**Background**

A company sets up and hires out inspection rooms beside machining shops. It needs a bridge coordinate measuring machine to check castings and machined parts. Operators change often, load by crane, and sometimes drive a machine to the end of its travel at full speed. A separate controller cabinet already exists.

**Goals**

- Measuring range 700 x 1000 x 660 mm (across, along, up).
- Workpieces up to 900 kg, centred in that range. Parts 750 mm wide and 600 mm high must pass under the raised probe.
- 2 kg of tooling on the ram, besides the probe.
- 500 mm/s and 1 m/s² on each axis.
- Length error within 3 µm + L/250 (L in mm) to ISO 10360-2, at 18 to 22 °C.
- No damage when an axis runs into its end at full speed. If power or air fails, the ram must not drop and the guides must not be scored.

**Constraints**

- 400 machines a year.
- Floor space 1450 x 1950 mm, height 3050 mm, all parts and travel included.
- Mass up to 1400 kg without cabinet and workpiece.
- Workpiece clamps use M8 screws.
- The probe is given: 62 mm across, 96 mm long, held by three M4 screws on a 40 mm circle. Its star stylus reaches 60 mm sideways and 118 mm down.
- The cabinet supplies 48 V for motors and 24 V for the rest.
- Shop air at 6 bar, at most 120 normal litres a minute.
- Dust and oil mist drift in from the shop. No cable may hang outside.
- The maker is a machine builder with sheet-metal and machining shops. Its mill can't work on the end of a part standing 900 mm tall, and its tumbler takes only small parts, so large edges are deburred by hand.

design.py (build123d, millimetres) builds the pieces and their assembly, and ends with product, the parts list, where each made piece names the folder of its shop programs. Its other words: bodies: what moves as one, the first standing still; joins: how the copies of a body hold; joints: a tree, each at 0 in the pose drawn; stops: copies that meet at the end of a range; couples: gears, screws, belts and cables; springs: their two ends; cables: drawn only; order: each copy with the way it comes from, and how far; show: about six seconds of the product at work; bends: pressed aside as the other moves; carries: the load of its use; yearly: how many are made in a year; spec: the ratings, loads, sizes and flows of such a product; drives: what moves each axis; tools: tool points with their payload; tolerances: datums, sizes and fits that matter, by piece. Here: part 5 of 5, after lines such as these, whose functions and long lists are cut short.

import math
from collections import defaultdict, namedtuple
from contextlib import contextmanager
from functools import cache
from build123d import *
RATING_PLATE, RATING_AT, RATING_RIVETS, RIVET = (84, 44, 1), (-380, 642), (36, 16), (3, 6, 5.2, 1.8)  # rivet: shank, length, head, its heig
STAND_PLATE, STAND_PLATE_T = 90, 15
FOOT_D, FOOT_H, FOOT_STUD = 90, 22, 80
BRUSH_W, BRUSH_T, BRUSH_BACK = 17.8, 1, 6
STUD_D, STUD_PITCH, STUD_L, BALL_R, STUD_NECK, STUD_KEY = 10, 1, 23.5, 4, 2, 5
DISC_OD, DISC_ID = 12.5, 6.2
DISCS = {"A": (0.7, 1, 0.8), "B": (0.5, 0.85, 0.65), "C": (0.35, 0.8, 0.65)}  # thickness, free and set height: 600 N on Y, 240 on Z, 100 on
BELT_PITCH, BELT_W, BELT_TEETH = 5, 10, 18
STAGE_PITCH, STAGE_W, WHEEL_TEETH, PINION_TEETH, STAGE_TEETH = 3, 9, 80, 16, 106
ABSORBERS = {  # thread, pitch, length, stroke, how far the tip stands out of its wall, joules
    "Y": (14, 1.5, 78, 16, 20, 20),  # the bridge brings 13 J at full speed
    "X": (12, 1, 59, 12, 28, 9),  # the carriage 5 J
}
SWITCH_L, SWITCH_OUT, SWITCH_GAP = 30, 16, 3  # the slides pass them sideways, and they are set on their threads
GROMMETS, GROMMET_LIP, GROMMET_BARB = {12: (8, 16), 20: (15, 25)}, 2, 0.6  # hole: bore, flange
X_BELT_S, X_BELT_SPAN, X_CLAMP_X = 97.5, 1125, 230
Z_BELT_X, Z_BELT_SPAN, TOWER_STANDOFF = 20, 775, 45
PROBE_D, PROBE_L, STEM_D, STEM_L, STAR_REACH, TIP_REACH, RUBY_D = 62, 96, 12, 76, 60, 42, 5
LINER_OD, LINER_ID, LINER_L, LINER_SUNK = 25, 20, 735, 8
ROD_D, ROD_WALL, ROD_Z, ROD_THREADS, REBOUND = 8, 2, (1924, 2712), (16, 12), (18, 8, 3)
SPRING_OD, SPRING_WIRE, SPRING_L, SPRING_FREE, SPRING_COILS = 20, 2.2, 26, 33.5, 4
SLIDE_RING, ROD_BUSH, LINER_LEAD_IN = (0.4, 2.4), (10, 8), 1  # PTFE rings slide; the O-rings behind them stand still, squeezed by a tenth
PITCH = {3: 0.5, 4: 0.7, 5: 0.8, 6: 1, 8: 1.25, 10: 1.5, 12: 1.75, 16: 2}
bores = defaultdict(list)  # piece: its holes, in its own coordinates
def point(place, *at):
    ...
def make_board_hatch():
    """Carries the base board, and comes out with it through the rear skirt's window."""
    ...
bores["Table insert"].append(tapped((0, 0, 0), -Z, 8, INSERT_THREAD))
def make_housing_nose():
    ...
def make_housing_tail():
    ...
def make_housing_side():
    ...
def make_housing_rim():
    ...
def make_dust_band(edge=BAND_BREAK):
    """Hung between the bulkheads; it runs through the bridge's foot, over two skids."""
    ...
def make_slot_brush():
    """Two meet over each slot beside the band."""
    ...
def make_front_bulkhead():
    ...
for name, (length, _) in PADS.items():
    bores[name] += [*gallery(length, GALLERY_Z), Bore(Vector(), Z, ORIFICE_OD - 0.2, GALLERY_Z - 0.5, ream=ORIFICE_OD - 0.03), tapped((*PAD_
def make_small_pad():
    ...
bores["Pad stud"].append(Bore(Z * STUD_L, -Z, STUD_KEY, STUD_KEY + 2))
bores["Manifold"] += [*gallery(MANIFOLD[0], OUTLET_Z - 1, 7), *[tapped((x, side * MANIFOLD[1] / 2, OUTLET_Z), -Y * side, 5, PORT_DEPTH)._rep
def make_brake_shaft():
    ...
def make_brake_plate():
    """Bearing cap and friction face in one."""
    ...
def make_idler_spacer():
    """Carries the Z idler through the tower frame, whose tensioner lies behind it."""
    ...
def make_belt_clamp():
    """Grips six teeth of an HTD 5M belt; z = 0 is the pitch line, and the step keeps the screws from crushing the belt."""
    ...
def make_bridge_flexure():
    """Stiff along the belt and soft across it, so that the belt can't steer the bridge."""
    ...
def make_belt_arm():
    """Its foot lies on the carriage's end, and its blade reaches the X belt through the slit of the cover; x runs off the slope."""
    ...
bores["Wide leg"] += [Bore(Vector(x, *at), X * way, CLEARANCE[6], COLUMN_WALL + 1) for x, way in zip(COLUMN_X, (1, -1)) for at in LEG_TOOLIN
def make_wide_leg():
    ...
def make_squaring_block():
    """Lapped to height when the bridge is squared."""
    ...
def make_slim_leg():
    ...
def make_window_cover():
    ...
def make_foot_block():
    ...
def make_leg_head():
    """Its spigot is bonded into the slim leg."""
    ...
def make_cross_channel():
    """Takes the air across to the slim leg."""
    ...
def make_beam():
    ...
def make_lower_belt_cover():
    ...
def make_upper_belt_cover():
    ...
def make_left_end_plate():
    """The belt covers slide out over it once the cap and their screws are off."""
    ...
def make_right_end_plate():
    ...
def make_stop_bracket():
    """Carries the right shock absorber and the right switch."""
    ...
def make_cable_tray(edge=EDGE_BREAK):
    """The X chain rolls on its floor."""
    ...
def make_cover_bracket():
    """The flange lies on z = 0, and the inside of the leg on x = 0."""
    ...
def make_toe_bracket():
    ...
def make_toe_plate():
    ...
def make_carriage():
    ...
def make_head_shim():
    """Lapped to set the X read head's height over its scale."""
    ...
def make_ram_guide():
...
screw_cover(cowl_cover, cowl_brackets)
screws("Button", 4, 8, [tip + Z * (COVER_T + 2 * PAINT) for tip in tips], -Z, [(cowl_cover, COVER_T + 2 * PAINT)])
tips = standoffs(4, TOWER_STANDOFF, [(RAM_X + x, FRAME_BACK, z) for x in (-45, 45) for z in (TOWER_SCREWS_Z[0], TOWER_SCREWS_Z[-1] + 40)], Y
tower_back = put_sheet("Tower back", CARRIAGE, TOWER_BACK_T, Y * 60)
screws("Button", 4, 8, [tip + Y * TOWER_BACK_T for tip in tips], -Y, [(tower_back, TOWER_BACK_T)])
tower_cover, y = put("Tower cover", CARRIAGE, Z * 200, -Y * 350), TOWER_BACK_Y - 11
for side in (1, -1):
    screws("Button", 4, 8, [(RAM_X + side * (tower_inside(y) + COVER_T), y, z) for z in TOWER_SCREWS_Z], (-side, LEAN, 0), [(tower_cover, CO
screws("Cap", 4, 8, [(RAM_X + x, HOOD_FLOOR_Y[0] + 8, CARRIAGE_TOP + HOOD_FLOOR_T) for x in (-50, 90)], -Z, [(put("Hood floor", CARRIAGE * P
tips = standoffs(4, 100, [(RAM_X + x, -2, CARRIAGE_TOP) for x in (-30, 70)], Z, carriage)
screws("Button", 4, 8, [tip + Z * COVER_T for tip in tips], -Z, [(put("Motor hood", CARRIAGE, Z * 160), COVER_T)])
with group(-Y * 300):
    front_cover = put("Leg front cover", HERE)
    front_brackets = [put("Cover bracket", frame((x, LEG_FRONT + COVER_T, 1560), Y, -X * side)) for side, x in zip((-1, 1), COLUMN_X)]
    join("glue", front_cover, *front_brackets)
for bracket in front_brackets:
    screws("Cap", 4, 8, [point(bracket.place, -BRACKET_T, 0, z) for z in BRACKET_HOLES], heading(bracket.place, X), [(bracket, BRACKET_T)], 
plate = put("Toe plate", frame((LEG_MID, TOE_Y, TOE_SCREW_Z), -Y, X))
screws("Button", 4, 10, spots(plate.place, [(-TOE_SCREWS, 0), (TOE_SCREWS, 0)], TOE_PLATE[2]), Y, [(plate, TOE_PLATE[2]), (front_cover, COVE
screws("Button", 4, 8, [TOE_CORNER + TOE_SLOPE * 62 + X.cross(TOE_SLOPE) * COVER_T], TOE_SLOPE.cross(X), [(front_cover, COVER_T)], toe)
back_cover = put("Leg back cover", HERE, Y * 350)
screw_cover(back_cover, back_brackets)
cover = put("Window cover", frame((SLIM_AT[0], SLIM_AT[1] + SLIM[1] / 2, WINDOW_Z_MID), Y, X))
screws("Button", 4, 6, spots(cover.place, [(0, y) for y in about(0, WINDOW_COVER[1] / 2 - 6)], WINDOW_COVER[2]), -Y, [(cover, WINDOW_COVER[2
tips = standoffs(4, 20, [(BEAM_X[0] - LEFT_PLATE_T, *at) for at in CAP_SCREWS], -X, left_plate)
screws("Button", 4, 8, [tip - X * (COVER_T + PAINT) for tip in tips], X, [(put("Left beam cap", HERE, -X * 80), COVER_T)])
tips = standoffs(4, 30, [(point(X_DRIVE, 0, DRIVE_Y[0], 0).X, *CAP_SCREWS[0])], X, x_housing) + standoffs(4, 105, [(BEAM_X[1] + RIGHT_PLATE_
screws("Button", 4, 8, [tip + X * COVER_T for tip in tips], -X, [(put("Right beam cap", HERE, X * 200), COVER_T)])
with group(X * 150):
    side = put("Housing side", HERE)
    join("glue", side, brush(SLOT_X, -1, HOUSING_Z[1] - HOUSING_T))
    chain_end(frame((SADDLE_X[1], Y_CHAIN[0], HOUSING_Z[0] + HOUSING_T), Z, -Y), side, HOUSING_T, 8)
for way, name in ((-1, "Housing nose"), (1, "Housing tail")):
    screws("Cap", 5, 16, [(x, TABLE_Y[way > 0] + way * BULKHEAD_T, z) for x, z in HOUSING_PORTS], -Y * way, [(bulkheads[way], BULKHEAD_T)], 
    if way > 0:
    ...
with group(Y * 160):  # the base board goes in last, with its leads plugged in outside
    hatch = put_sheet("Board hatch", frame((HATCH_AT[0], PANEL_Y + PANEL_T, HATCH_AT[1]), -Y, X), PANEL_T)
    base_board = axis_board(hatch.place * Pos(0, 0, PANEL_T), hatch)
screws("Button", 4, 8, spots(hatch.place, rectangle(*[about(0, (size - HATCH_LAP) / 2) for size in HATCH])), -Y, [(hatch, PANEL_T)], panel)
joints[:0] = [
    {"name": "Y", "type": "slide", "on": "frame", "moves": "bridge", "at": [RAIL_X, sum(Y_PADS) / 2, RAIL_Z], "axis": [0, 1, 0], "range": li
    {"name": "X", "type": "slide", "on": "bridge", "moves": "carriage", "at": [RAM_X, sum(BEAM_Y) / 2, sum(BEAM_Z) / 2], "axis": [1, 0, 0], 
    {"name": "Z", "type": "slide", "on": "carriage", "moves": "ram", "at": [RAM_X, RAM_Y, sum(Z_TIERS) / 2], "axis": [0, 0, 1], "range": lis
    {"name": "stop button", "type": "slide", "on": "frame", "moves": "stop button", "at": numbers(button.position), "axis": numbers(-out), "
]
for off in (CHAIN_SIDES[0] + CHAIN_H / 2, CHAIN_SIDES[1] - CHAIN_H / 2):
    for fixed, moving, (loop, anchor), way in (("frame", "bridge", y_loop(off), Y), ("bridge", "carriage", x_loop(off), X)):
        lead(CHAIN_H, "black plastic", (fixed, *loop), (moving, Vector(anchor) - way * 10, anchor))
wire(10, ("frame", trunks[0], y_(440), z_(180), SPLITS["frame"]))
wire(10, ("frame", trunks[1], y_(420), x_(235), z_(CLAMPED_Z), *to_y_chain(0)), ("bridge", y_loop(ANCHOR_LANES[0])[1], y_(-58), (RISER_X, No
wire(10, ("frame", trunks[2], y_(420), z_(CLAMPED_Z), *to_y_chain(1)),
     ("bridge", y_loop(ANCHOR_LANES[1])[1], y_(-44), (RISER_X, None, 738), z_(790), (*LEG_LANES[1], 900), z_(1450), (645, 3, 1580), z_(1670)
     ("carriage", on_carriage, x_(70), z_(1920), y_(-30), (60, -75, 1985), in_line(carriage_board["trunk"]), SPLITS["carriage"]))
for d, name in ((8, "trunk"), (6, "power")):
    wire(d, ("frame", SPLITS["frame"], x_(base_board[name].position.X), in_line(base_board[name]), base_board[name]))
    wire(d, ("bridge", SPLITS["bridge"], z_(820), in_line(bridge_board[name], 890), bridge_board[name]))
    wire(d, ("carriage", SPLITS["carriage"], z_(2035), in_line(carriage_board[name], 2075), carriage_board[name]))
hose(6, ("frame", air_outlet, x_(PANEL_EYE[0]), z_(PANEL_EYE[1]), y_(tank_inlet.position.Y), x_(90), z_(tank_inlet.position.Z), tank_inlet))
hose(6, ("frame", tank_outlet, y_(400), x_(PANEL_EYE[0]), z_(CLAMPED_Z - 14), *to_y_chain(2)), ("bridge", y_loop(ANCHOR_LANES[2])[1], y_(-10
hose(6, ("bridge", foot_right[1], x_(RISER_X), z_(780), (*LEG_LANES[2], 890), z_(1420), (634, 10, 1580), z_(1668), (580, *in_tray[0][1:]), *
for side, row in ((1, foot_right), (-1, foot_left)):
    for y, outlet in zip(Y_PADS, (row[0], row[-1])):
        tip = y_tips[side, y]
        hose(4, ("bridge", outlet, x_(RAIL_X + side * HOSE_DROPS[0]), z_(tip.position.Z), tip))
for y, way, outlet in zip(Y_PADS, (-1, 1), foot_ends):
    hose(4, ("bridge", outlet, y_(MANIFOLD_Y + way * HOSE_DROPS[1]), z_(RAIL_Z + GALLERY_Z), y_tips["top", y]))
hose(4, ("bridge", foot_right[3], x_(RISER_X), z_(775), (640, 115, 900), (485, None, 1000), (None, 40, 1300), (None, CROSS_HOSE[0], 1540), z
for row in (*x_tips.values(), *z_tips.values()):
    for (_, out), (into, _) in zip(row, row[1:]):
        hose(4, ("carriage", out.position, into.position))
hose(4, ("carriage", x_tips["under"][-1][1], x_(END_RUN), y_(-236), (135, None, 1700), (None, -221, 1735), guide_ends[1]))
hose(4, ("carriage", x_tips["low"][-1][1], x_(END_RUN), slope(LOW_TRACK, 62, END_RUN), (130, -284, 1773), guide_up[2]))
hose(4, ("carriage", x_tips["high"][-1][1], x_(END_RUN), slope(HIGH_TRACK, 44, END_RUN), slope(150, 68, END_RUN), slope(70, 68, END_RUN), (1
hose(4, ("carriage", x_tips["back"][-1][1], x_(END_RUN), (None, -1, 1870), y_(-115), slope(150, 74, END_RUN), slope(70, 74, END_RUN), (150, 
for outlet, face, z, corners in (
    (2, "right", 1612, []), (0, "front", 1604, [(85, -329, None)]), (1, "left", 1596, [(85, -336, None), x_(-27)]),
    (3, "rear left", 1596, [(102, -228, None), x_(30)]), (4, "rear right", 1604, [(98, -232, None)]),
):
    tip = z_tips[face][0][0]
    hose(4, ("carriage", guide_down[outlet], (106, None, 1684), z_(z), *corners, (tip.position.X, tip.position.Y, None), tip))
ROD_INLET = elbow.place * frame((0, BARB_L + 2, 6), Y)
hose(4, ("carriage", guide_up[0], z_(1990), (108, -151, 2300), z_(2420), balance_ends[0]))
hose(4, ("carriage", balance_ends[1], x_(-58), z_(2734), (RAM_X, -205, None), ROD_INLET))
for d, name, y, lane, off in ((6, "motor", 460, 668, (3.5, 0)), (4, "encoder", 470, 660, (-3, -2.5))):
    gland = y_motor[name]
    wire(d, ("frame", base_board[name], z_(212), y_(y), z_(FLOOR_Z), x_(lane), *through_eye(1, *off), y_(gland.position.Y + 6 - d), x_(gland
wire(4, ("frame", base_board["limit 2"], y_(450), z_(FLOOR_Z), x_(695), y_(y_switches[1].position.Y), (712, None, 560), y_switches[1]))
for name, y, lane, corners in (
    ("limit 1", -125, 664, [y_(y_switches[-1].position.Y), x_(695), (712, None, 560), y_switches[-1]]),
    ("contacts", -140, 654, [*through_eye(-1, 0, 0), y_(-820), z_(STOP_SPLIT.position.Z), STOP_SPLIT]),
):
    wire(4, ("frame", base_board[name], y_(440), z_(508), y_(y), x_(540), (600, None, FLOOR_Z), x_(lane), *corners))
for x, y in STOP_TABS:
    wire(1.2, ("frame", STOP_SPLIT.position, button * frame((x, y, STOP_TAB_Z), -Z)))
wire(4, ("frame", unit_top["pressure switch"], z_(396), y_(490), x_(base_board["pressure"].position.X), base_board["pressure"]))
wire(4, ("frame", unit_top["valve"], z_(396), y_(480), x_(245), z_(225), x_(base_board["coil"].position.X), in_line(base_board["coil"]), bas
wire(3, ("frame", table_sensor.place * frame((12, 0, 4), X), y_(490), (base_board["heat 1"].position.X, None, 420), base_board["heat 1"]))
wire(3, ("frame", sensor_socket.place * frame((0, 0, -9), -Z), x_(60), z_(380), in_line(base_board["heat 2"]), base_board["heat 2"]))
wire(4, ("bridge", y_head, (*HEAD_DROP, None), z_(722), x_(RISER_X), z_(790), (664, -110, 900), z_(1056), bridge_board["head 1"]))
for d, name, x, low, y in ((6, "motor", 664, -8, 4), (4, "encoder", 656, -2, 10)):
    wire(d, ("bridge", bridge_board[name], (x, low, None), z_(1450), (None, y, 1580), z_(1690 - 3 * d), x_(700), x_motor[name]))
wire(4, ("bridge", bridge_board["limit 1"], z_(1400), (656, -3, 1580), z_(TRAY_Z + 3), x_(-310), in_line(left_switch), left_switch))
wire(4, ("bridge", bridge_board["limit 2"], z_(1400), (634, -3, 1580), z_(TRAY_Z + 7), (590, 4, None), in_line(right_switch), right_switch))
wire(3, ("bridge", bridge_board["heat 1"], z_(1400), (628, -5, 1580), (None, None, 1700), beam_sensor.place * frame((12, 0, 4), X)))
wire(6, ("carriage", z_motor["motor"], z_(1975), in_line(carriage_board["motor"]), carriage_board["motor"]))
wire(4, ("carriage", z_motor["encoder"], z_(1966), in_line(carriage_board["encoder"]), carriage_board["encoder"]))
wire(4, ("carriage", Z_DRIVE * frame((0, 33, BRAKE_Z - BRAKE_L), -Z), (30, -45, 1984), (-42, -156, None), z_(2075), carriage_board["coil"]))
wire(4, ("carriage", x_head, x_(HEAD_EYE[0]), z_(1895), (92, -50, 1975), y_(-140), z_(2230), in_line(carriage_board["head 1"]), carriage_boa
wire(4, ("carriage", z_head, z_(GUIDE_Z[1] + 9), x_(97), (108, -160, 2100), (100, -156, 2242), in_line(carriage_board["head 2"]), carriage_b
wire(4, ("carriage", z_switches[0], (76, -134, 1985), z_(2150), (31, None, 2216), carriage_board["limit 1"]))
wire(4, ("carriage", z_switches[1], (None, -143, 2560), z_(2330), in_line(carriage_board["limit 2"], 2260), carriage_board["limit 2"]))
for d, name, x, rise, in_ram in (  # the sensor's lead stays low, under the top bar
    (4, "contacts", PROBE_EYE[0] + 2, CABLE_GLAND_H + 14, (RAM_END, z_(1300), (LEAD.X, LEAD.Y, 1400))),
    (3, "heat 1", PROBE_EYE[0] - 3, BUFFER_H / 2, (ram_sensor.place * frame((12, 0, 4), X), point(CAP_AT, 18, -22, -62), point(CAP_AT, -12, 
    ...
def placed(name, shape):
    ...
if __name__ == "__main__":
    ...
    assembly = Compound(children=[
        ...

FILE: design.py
        *placed("Bridge flexure", make_bridge_flexure()),  # Bridge flexure
        *placed("Button screw M6x12", make_screw("Button", 6, 12)),  # Button screw M6x12
        *placed("Belt clamp", make_belt_clamp()),  # Belt clamp
        *placed("Front bulkhead", make_front_bulkhead()),  # Front bulkhead
        *placed("Dust band", make_dust_band()),  # Dust band
        *placed("Slot brush", make_slot_brush()),  # Slot brush
        *placed("Button screw M4x6", make_screw("Button", 4, 6)),  # Button screw M4x6
        *placed("Housing rim", make_housing_rim()),  # Housing rim
        *placed("Toe bracket", make_toe_bracket()),  # Toe bracket
        *placed("Wide leg", make_wide_leg()),  # Wide leg
        *placed("Dowel 6x20", make_dowel(20)),  # Dowel 6x20
        *placed("Cap screw M8x30", make_screw("Cap", 8, 30)),  # Cap screw M8x30
        *placed("Standoff M3x8", make_standoff(3, 8)),  # Standoff M3x8
        *placed("Axis board", make_axis_board()),  # Axis board
        *placed("Button screw M3x6", make_screw("Button", 3, 6)),  # Button screw M3x6
        *placed("Cover bracket", make_cover_bracket()),  # Cover bracket
        *placed("Slim leg", make_slim_leg()),  # Slim leg
        *placed("Foot block", make_foot_block()),  # Foot block
        *placed("Button screw M6x16", make_screw("Button", 6, 16)),  # Button screw M6x16
        *placed("Leg head", make_leg_head()),  # Leg head
        *placed("Grommet 12x4", make_grommet(12, 4)),  # Grommet 12x4
        *placed("Beam", make_beam()),  # Beam
        *placed("Squaring block", make_squaring_block()),  # Squaring block
        *placed("Dowel 6x32", make_dowel(32)),  # Dowel 6x32
        *placed("Cap screw M8x40", make_screw("Cap", 8, 40)),  # Cap screw M8x40
        *placed("X scale", make_scale(SCALES["X"])),  # X scale
        *placed("Right end plate", make_right_end_plate()),  # Right end plate
        *placed("Countersunk screw M5x25", make_screw("Countersunk", 5, 25)),  # Countersunk screw M5x25
        *placed("Cap screw M8x85", make_screw("Cap", 8, 85)),  # Cap screw M8x85
        *placed("X belt", make_belt(BELT_PITCH, BELT_W, BELT_TEETH, BELT_TEETH, X_BELT_SPAN)),  # X belt
        *placed("Stop bracket", make_stop_bracket()),  # Stop bracket
        *placed("X shock absorber", make_shock_absorber("X")),  # X shock absorber
        *placed("X absorber nut", make_nut(12, 18, 6)),  # X absorber nut
        *placed("Cap screw M6x12", make_screw("Cap", 6, 12)),  # Cap screw M6x12
        *placed("Carriage", make_carriage()),  # Carriage
        *placed("Small pad", make_small_pad()),  # Small pad
        *placed("Disc spring C", make_disc_spring("C")),  # Disc spring C
        *placed("Head shim", make_head_shim()),  # Head shim
        *placed("Ram guide", make_ram_guide()),  # Ram guide
        *placed("Disc spring B", make_disc_spring("B")),  # Disc spring B
        *placed("Cap screw M3x16", make_screw("Cap", 3, 16)),  # Cap screw M3x16
        *placed("Buffer", make_buffer()),  # Buffer
        *placed("Belt arm", make_belt_arm()),  # Belt arm
        *placed("Cap screw M5x20", make_screw("Cap", 5, 20)),  # Cap screw M5x20
        *placed("Brake shaft", make_brake_shaft()),  # Brake shaft
        *placed("Brake plate", make_brake_plate()),  # Brake plate
        *placed("Countersunk screw M5x20", make_screw("Countersunk", 5, 20)),  # Countersunk screw M5x20
        *placed("Brake body", make_brake_body()),  # Brake body
        *placed("Brake rotor", make_brake_rotor()),  # Brake rotor
        *placed("Cap screw M4x45", make_screw("Cap", 4, 45)),  # Cap screw M4x45
        *placed("Left end plate", make_left_end_plate()),  # Left end plate
        *placed("Standoff M4x20", make_standoff(4, 20)),  # Standoff M4x20
        *placed("Lower belt cover", make_lower_belt_cover()),  # Lower belt cover
        *placed("Upper belt cover", make_upper_belt_cover()),  # Upper belt cover
        *placed("Cable tray", make_cable_tray()),  # Cable tray
        *placed("Chain end", make_chain_end()),  # Chain end
        *placed("Button screw M4x8", make_screw("Button", 4, 8)),  # Button screw M4x8
        *placed("Standoff M4x80", make_standoff(4, 80)),  # Standoff M4x80
        *placed("Cross channel", make_cross_channel()),  # Cross channel
        *placed("Ram cap", make_ram_cap()),  # Ram cap
        *placed("Rod bush", make_rod_bush()),  # Rod bush
        *placed("Liner", make_liner()),  # Liner
        *placed("Cable gland", make_cable_gland()),  # Cable gland
        *placed("Piston", make_piston()),  # Piston
        *placed("Piston seal", make_o_ring(15.5, 2)),  # Piston seal
        *placed("Piston slide ring", make_slide_ring(LINER_ID - 2 * SLIDE_RING[0])),  # Piston slide ring
        *placed("Piston rod", make_piston_rod()),  # Piston rod
        *placed("Rod slide ring", make_slide_ring(ROD_D)),  # Rod slide ring
        *placed("Rod seal", make_o_ring(8.5, 2)),  # Rod seal
        *placed("Gland", make_gland()),  # Gland
        *placed("Ram", make_ram()),  # Ram
        *placed("Countersunk screw M5x30", make_screw("Countersunk", 5, 30)),  # Countersunk screw M5x30
        *placed("Z scale", make_scale(SCALES["Z"])),  # Z scale
        *placed("Probe", make_probe()),  # Probe
        *placed("Probe plate", make_probe_plate()),  # Probe plate
        *placed("Star stylus", make_star_stylus()),  # Star stylus
        *placed("Tower frame", make_tower_frame()),  # Tower frame
        *placed("Tensioner nut", make_nut(8, 13, 6.8)),  # Tensioner nut
        *placed("Idler spacer", make_idler_spacer()),  # Idler spacer
        *placed("Button screw M8x40", make_screw("Button", 8, 40)),  # Button screw M8x40
        *placed("Balance regulator", make_air_unit("Balance regulator")),  # Balance regulator
        *placed("Balance fitting", make_push_in("Balance fitting")),  # Balance fitting
        *placed("Dowel 6x12", make_dowel(12)),  # Dowel 6x12
        *placed("Rod collar", make_rod_collar()),  # Rod collar
        *placed("Rebound washer", make_rebound_washer()),  # Rebound washer
        *placed("Top bar", make_top_bar()),  # Top bar
        *placed("Cap screw M5x16", make_screw("Cap", 5, 16)),  # Cap screw M5x16
        *placed("Hanger spring", make_hanger_spring()),  # Hanger spring
        *placed("Damping ring", make_damping_ring()),  # Damping ring
        *placed("Spring cap", make_spring_cap()),  # Spring cap
        *placed("Rod elbow", make_rod_elbow()),  # Rod elbow
        *placed("Z belt", make_belt(BELT_PITCH, BELT_W, BELT_TEETH, BELT_TEETH, Z_BELT_SPAN)),  # Z belt
        *placed("Cap screw M4x20", make_screw("Cap", 4, 20)),  # Cap screw M4x20
        *placed("Standoff M4x10", make_standoff(4, 10)),  # Standoff M4x10
        *placed("Carriage cowl", make_carriage_cowl()),  # Carriage cowl
        *placed("Standoff M4x45", make_standoff(4, 45)),  # Standoff M4x45
        *placed("Tower back", make_tower_back()),  # Tower back
        *placed("Tower cover", make_tower_cover()),  # Tower cover
        *placed("Hood floor", make_hood_floor()),  # Hood floor
        *placed("Standoff M4x100", make_standoff(4, 100)),  # Standoff M4x100
        *placed("Motor hood", make_motor_hood()),  # Motor hood
        *placed("Leg front cover", make_leg_front_cover()),  # Leg front cover
        *placed("Toe plate", make_toe_plate()),  # Toe plate
        *placed("Button screw M4x10", make_screw("Button", 4, 10)),  # Button screw M4x10
        *placed("Leg back cover", make_leg_back_cover()),  # Leg back cover
        *placed("Window cover", make_window_cover()),  # Window cover
        *placed("Left beam cap", make_left_beam_cap()),  # Left beam cap
        *placed("Standoff M4x30", make_standoff(4, 30)),  # Standoff M4x30
        *placed("Standoff M4x105", make_standoff(4, 105)),  # Standoff M4x105
        *placed("Right beam cap", make_right_beam_cap()),  # Right beam cap
        *placed("Housing side", make_housing_side()),  # Housing side
        *placed("Housing nose", make_housing_nose()),  # Housing nose
        *placed("Stop legend", make_stop_legend()),  # Stop legend
        *placed("Stop body", make_stop_body()),  # Stop body
        *placed("Stop head", make_stop_head()),  # Stop head
        *placed("Stop nut", make_stop_nut()),  # Stop nut
        *placed("Stop contacts", make_stop_contacts()),  # Stop contacts
        *placed("Housing tail", make_housing_tail()),  # Housing tail
        *placed("Board hatch", make_board_hatch()),  # Board hatch
    ])


def made(name, material, finish, **more):
    return {name: {"folder": name.lower().replace(" ", "_"), "material": material, "finish": finish, **more}}


def bought(name, what, material, finish, grams, *studs, **more):
    """studs: (thread, pitch, from z, to z) of its outside threads."""
    threads = [{"male": True, "d": d, "pitch": pitch, "from": [0, 0, start], "to": [0, 0, end]} for d, pitch, start, end in studs]
    return {name: {"bought": what, "material": material, "finish": finish, "grams": grams, "threads": threads, **more}}


WHITE, SILVER, GREY, LIGHT, DARK = "#e6e6e4 paint", "#b4b6b8 paint", "#8e9092 paint", "#c4c5c6 paint", "#3c3d3f paint"
STEEL, SHEET, PROFILE, BAR, PLATE, CAST = "mild steel S235", "steel DC01", "aluminium 6063-T6", "aluminium 6061-T6", "aluminium 5052-H32", "aluminium A356"
BRIGHT, HARD, ZINC, PHOSPHATED = "anodised aluminium", "#77797b anodised aluminium", "zinc steel", "#55585a phosphated steel"
STOP, MOTOR, IDLER = "emergency stop button 16 mm, 30 mm head, twist release, 2 NC", "DC servomotor 48 V 100 W, 0.35 N m, with RS-422 encoder", f"toothed idler HTD 5M, {BELT_TEETH} teeth, on sealed ball bearings"
BRAKE = "spring-applied brake 4 N m, 24 V, bore 11, 87 x 36.3"

pieces = {}
for material, finish, names in (
    (STEEL, DARK, "Stand post, Long rail, Cross rail, Outrigger, Long tie, Cross tie, Stand plate, Short bearer, Long bearer"),
    (SHEET, LIGHT, "Front skirt, Rear skirt, Side skirt, Skirt tie, Service panel, Board hatch"),
    (SHEET, DARK, "Cove panel"),
    (SHEET, ZINC, "Front bulkhead, Rear bulkhead, Bridge flexure, Cover bracket, Toe bracket, Switch arm"),
    (SHEET, WHITE, "Tower back"),
    (STEEL, ZINC, "Tensioner, Stop bracket, Stop bar, Bearing cap"),
    (STEEL, PHOSPHATED, "Brake plate"),
    ("steel C45", "blackened steel", "Squaring block"),
    ("steel C45", ZINC, "Idler spacer"),
    ("steel C45", "steel", "Drive shaft, Brake shaft"),
    ("alloy steel 42CrMo4", "blackened steel", "Pad stud"),
    ("bearing steel 100Cr6", "steel", "Ball seat"),
    ("stainless steel 303", "stainless steel", "Table insert"),
    ("stainless steel 304", "stainless steel", "Piston rod, Gland, Head shim, Bearing spacer"),
    ("spring steel", PHOSPHATED, "Hanger spring"),
    (PROFILE, SILVER, "Housing side, Housing rim"),
    (PROFILE, WHITE, "Slim leg"),
    (PROFILE, BRIGHT, "Lower belt cover, Upper belt cover"),
    (BAR, BRIGHT, "Beam, Saddle, Ram guide, Flank bracket, Manifold, Foot block, Leg head, Top bar, Drive housing, Belt clamp, Belt arm, Ram cap, Spring cap"),
    (BAR, HARD, "Top pad, Large pad, Small pad, Ram, Liner"),
    (PLATE, BRIGHT, "Rating plate, Cross channel, Cable tray, Left end plate, Right end plate, Tower frame, Hood floor, Probe plate"),
    (PLATE, WHITE, "Toe plate, Window cover"),
    (CAST, "cast aluminium", "Wide leg, Carriage"),
    ("ABS", WHITE, "Leg front cover, Leg back cover, Carriage cowl, Tower cover"),
    ("ABS", GREY, "Left beam cap, Right beam cap, Motor hood"),
    ("ABS", SILVER, "Housing nose, Housing tail"),
    ("acetal (POM)", "white plastic", "Piston, Band skid"),
    ("FR4", "green", "Axis board"),
):
    for name in names.split(", "):
        pieces |= made(name, material, finish)
pieces |= made("Dust band", "stainless steel 304", "brushed stainless steel", flexible=True)
pieces["Pad stud"]["threads"] = [{"male": True, "d": STUD_D, "pitch": STUD_PITCH, "from": [0, 0, STUD_NECK], "to": [0, 0, STUD_L]}]
pieces["Piston rod"]["threads"] = [{"male": True, "d": ROD_D, "pitch": PITCH[ROD_D], "from": [0, 0, start], "to": [0, 0, end]} for start, end in ((0, ROD_THREADS[0] + 1), (ROD_L - ROD_THREADS[1] - 1, ROD_L))]
for entry in (
    bought("Granite table", "granite surface plate, grade 00, with lapped dovetail", "granite", "#1d1e20 stone", 930000),
    bought("Levelling foot", "machine levelling foot M16 x 80, steel base 90", "steel", "#4a4b4d paint", 1100, (16, 2, FOOT_H + 8, FOOT_H + FOOT_STUD)),
    bought("Isolator", "elastomer machine mount 96 x 42, M16 stud, 1200 kg", "steel", "black rubber", 900, (16, 2, 1 - STAND_PLATE_T, 0)),
    bought("Buffer", "rubber bump stop 20 x 20, one stud M6", "rubber", "black rubber", 12, (6, 1, -10, 0)),
    *[bought(f"{axis} shock absorber", f"hydraulic shock absorber M{d} x {pitch}, self-compensating, {stroke} stroke, {joules} J", "steel", "blackened steel", round(length * d**2 / 250), (d, pitch, tip - length, tip - stroke)) for axis, (d, pitch, length, stroke, tip, joules) in ABSORBERS.items()],
    bought("Limit switch", "inductive proximity switch M8 x 1, non-flush, 6 mm on all metals, 24 V, PNP, normally closed", "stainless steel", "stainless steel", 8, (8, 1, SWITCH_OUT - SWITCH_L, SWITCH_OUT)),
    bought("Read head", "optical encoder read head 5 V, RS-422, 0.1 micrometre, with reference pulse", "aluminium", "black plastic", 11),
    *[bought(f"{axis} scale", f"self-adhesive steel tape scale, 20 micrometre pitch, with reference mark, {length} long", "steel", "gold", round(length / 80)) for axis, length in SCALES.items()],
    bought("Heat sensor", "digital one-wire surface temperature sensor", "aluminium", "black plastic", 6),
    bought("Sensor socket", "panel socket M8 x 1, 3 contacts, with lead", "brass", "nickel", 5, (8, 1, -9, 0)),
    bought("Cable anchor", "moving end bracket of an energy chain, with strain relief for three cables", "PA6", "black plastic", 18),
    bought("Chain end", "fixed end bracket of an energy chain 36 x 22, with strain relief for three cables", "PA6", "black plastic", 20),
    bought("Slot brush", f"self-adhesive flat strip brush {BRUSH_W} wide, cut to length", "PA6", "#a9abad plastic", 26, flexible=True),
    bought("Plate rivet", f"round-head rivet {RIVET[0]} x {RIVET[1]}", "aluminium", "aluminium", 0.2),
    bought("Wave washer", "wave spring washer for bearing 6001, 27.6 x 23 x 0.3, 40 N", "spring steel", "steel", 0.43, flexible=True),
    bought("Rod bush", "wrapped bush 8 x 10 x 8, PTFE-lined, runs dry", "steel", "steel", 1.7),
    bought("Piston slide ring", "filled PTFE slide ring for a 20 bore, over a 2 mm O-ring", "PTFE", "grey plastic", 0.13, flexible=True),
    bought("Rod slide ring", "filled PTFE slide ring for an 8 rod, under a 2 mm O-ring", "PTFE", "grey plastic", 0.06, flexible=True),
    bought("Air reservoir", "air reservoir 2 litres, 16 bar, G1/4 at each end, with feet", "stainless steel", "stainless steel", 1700),
    bought("Cable clamp", "self-adhesive flat cable clamp 36 mm, with a sprung tongue", "PA6", "black plastic", 3),
    bought("Orifice", "press-in orifice insert 3 x 2.5, with a sapphire jewel of 0.25 bore", "brass", "brass", 0.15),
    bought("Damping ring", "viscoelastic polyurethane damping ring, 30 Shore 00", "rubber", "black rubber", 8),
    bought("Rebound washer", "viscoelastic polyurethane washer 18 x 8 x 3, 30 Shore 00", "rubber", "black rubber", 1),
    *[bought(name, f"push-in pneumatic {'non-return valve' if name == 'Check valve' else 'fitting'} {'G1/4' if size == G14 else 'G1/8'}, {tube} mm tube, {'swivel elbow' if name == 'Air inlet' else 'straight'}, 10 bar", "brass", "nickel", flats, (*size[:2], -size[2], 0)) for name, (size, tube, flats, *_) in PUSH_INS.items()],
    bought("Hose barb", "miniature barb M5 for 4 mm tube, with seal", "brass", "brass", 2, (5, 0.8, -4, 0)),
    bought("Trunk barb", "miniature barb M5 for 6 mm tube, with seal", "brass", "brass", 2, (5, 0.8, -4, 0)),
    bought("Port plug", "blanking plug M5, with seal", "brass", "brass", 1, (5, 0.8, -4, 0)),
    bought("Rod elbow", "miniature elbow barb M5 for 4 mm tube, with seal", "brass", "brass", 4, (5, 0.8, -4, 0)),
    *[bought(f"Disc spring {series}", f"disc spring DIN 2093 {series}, {DISC_OD} x {DISC_ID} x {DISCS[series][0]}, {newtons} N", "spring steel 51CrV4", "blackened steel", round(0.72 * DISCS[series][0], 2), flexible=True) for series, newtons in zip(DISCS, (660, 293, 151))],
    bought("Servo motor", MOTOR, "steel", "black paint", 1190),
    bought("Motor shaft", MOTOR, "steel", "steel", 11),
    bought("Pinion", "timing pulley HTD 3M, 16 teeth, 9 mm belt, bore 6", "aluminium", "aluminium", 8),
    bought("Stage wheel", "timing pulley HTD 3M, 80 teeth, 9 mm belt, bore 12, keyway", "aluminium", "aluminium", 125),
    bought("Belt pulley", f"timing pulley HTD 5M, {BELT_TEETH} teeth, 10 mm belt, bore 12, keyway", "aluminium", "aluminium", 24),
    bought("Idler wheel", IDLER, "aluminium", "aluminium", 14),
    bought("Idler sleeve", IDLER, "steel", "steel", 22),
    bought("Stage belt", f"timing belt HTD {STAGE_TEETH * STAGE_PITCH}-3M-9", "rubber", "black rubber", 8, flexible=True),
    *[bought(f"{axis} belt", f"endless polyurethane timing belt HTD {2 * span + BELT_TEETH * BELT_PITCH}-5M-10, steel cords", "TPU", "black rubber", round(span / 11), flexible=True) for axis, span in BELT_SPANS.items()],
    bought("Brake body", BRAKE, "mild steel S235", ZINC, 820),
    bought("Brake rotor", BRAKE, "steel", "black linings", 80),
    bought("Rod collar", "one-piece clamp collar 8 x 18 x 9", "steel", "blackened steel", 14),
    bought("Parallel key", "parallel key DIN 6885 A 4 x 4 x 16", "steel", "steel", 2),
    bought("Stop body", STOP, "PA6", "black plastic", 5, (16, 1, -9.5, -0.5)),
    bought("Stop head", STOP, "PA6", "red plastic", 6),
    bought("Stop nut", STOP, "PA6", "grey plastic", 1.5),
    bought("Stop contacts", STOP, "PA6", "grey plastic", 5),
    bought("Stop legend", "yellow legend disc for a 16 mm stop button", "PVC", "#f2c200 plastic", 2),
    bought("Service unit", "air service unit G1/4, 10 bar: filters 5 and 0.01 micrometre, regulator with gauge, 3/2 solenoid valve 24 V 2 W, pressure switch", "aluminium", "grey plastic", 1080),
    bought("Balance regulator", "relieving precision air regulator G1/8, 0.1 to 8 bar", "aluminium", "grey plastic", 200),
    bought("Trunk socket", "hybrid circular flange socket, 2 power contacts 15 A and 32 signal contacts", "zinc", "nickel", 60),
    bought("Probe", "analogue scanning probe with a four-wire serial link, M3 stylus thread", "aluminium", "#9b9c9e anodised aluminium", 600),
    bought("Star stylus", "star stylus M3, five ruby balls 5 mm", "titanium", "#55565a steel", 35, (3, 0.5, 0, 4)),
):
    pieces |= entry
pieces["Stop nut"]["threads"] = [{"male": False, "d": 16, "pitch": 1, "from": [0, 0, -5.9], "to": [0, 0, -2]}]
pieces |= {name: {"bought": what} for name, what in {
    "Foot nut": "ISO4032 M16", "Tip screw": "ISO4017 M16x50", "Stud nut": "ISO4035 M10x1", "Switch nut": "ISO4035 M8x1", "Tensioner nut": "ISO4032 M8",
    **{f"{axis} absorber nut": f"ISO4035 M{d}x{pitch}" for axis, (d, pitch, *_) in ABSORBERS.items()},
    "Bearing inner": "BEARING 6001", "Bearing outer": "BEARING 6001", "Washer": "ISO7089 M8", "Cable gland": "GLAND M12", "Rod seal": "ORING 8.5x2", "Piston seal": "ORING 15.5x2",
}.items()}
for name in where:
    kind, size = name.split()[0], name.split()[-1]
    if name.startswith(f"{kind} screw M"):
        pieces[name] = {"bought": f"{SCREW_STANDARDS[kind]} {size}"}
    elif kind == "Grommet":
        hole, wall = (int(v) for v in size.split("x"))
        pieces |= bought(name, f"rubber grommet for a {hole} mm hole, {hole} x {GROMMETS[hole][0]}, {wall} mm panel", "rubber", "black rubber", 1)
    elif kind == "Dowel":
        pieces[name] = {"bought": f"ISO2338 {size}"}
    elif kind == "Clinch":
        pieces[name] = {"bought": f"CLINCH {size}"}
    elif kind == "Standoff":
        d, length = (int(v) for v in size[1:].split("x"))
        pieces |= bought(name, f"hexagon spacer {size}, male and female", "steel", ZINC, round(length * d / 14), (d, PITCH[d], -d - 2, 0))

for name, piece in pieces.items():
    tappings = [{"male": False, "d": hole.tap, "pitch": hole.pitch, "from": numbers(hole.at), "to": numbers(hole.at + hole.along * hole.tap_depth)} for hole in bores[name] if hole.tap and ("bought" in piece or hole.pitch != PITCH.get(hole.tap) or name in ("Piston", "Spring cap", "Table insert"))]
    if tappings:
        piece["threads"] = piece.get("threads", []) + tappings

TIP = point(stylus.place, 0, 0, -STEM_L - TIP_REACH)
FLOWS = [(air_inlet, air_outlet, 4), (foot_right[2], foot_ends[0], 1.5), (*x_tips["low"][1], 1.5), (ROD_INLET, CAP_AT * Pos(LINER_ID / 3, 0, 0), 1.5)]  # service unit, a manifold, a pad's gallery, the counterbalance
product = {
    "name": "Bridge coordinate measuring machine",
    "yearly": 400,
    "pieces": pieces,
    "bodies": {"frame": [], **{body: labels for body, labels in riding.items() if body != "frame"}},
    "joins": joins,  # set screws, and the screws of drives, clamps and brackets, take thread locker
    "joints": joints,
    "stops": stops,
    # The saddle's webs part the bristles, and with them the screws and dowels that lie inside each web
    "bends": [[f"Slot brush-{k}", piece.label] for k, place in enumerate(where["Slot brush"], 1) for piece in (saddle, *in_webs) if piece is saddle or abs(piece.place.position.X - place.position.X) < 2 * BRUSH_W],
    "couples": couples,
    "drives": drives,  # Z holds ram and payload even without its counterbalance, and its brake holds 279 N
    "tools": [{"on": stylus.label, "at": numbers(TIP), "payload_kg": 2}],
    "springs": [{"copy": spring.label, "from": ["carriage", numbers(SPRING_SEAT.position)], "to": ["carriage", numbers(point(SPRING_SEAT, 0, 0, SPRING_L))]}],
    # Air, 100 normal litres a minute at 5 bar: inlet, service unit, check valve, reservoir, the two manifolds, then the 26 pads and the balance regulator
    #   The reservoir keeps the pads afloat for nearly 2 s after the valve drops
    # Rails, all from the cabinet through the three trunk sockets; mains stays in the cabinet:
    #   48 V, one servo amplifier an axis, 2.6 A rated and limited to 3.6 A on Y, 3 on X and 5.6 on Z: trunk, the board's braking relay, motor lead
    #   24 V, fused at 2 A on each board: limit switches, pressure switch, regulator, and through the MOSFET the air valve (0.1 A) or the Z brake (0.83 A, held at half by pulses)
    #   5 V, 1 A, from the regulator on each board: its motor encoder and read heads, whose signals and reference pulses go back in RS-422 pairs
    #   Earth: a core of each trunk, through the board's standoffs to stand, bridge and carriage
    # Base board: Y motor and encoder, both Y limits, stop button, pressure switch, air valve, temperatures of table and workpiece
    # Bridge board: X motor and encoder, Y read head, both X limits, beam temperature
    # Carriage board: Z motor, encoder and brake, X and Z read heads, both Z limits, probe, ram temperature
    # The three boards are alike, so each has sockets to spare
    # The stop button's two contacts lie in the cabinet's safety relay: the amplifiers brake at their limit (Y in 80 mm and 0.33 s), and after 0.5 s it cuts 48 V,
    #   the braking relays and the brake's supply; the air stays on. A dropped braking relay lays its motor across a resistor, which also stops the bridge in 150 mm if the mains fail
    "cables": cables,
    # Tower frame and ram guide are bolted up square on the bench, drilled and reamed for their four dowels as one, and stay a numbered pair
    "tolerances": {"together": [["Tower frame", "Ram guide"]]},
    "order": order,
    "carries": [{"on": [granite.label], "newtons": 8830}],  # a workpiece of 900 kg
    "show": [
        {"move": {"Y": -220, "X": -200}, "seconds": 1.1},
        {"move": {"Z": -240}, "seconds": 0.8},
        {"move": {"X": 200}, "seconds": 1.2},
        {"move": {"Y": 220, "Z": -100}, "seconds": 1.6},
        {"move": {"Z": 240}, "seconds": 1.1},
        {"move": {"X": 0, "Y": 0, "Z": 0}, "seconds": 1.1},
    ],
    "spec": {
        "grams": 1270000, "size": [1290, 1740, 2750], "volts": 48, "mates": [["Table insert-1", "M8"]], "loads": [{"in": "Liner-1", "bar": 6}],
        "flows": [{"of": "air", "bar": 5, "in": numbers(point(start, 0, 0, -1)), "out": numbers(point(end, 0, 0, -1)), "bore": clear} for start, end, clear in FLOWS],
    },
}
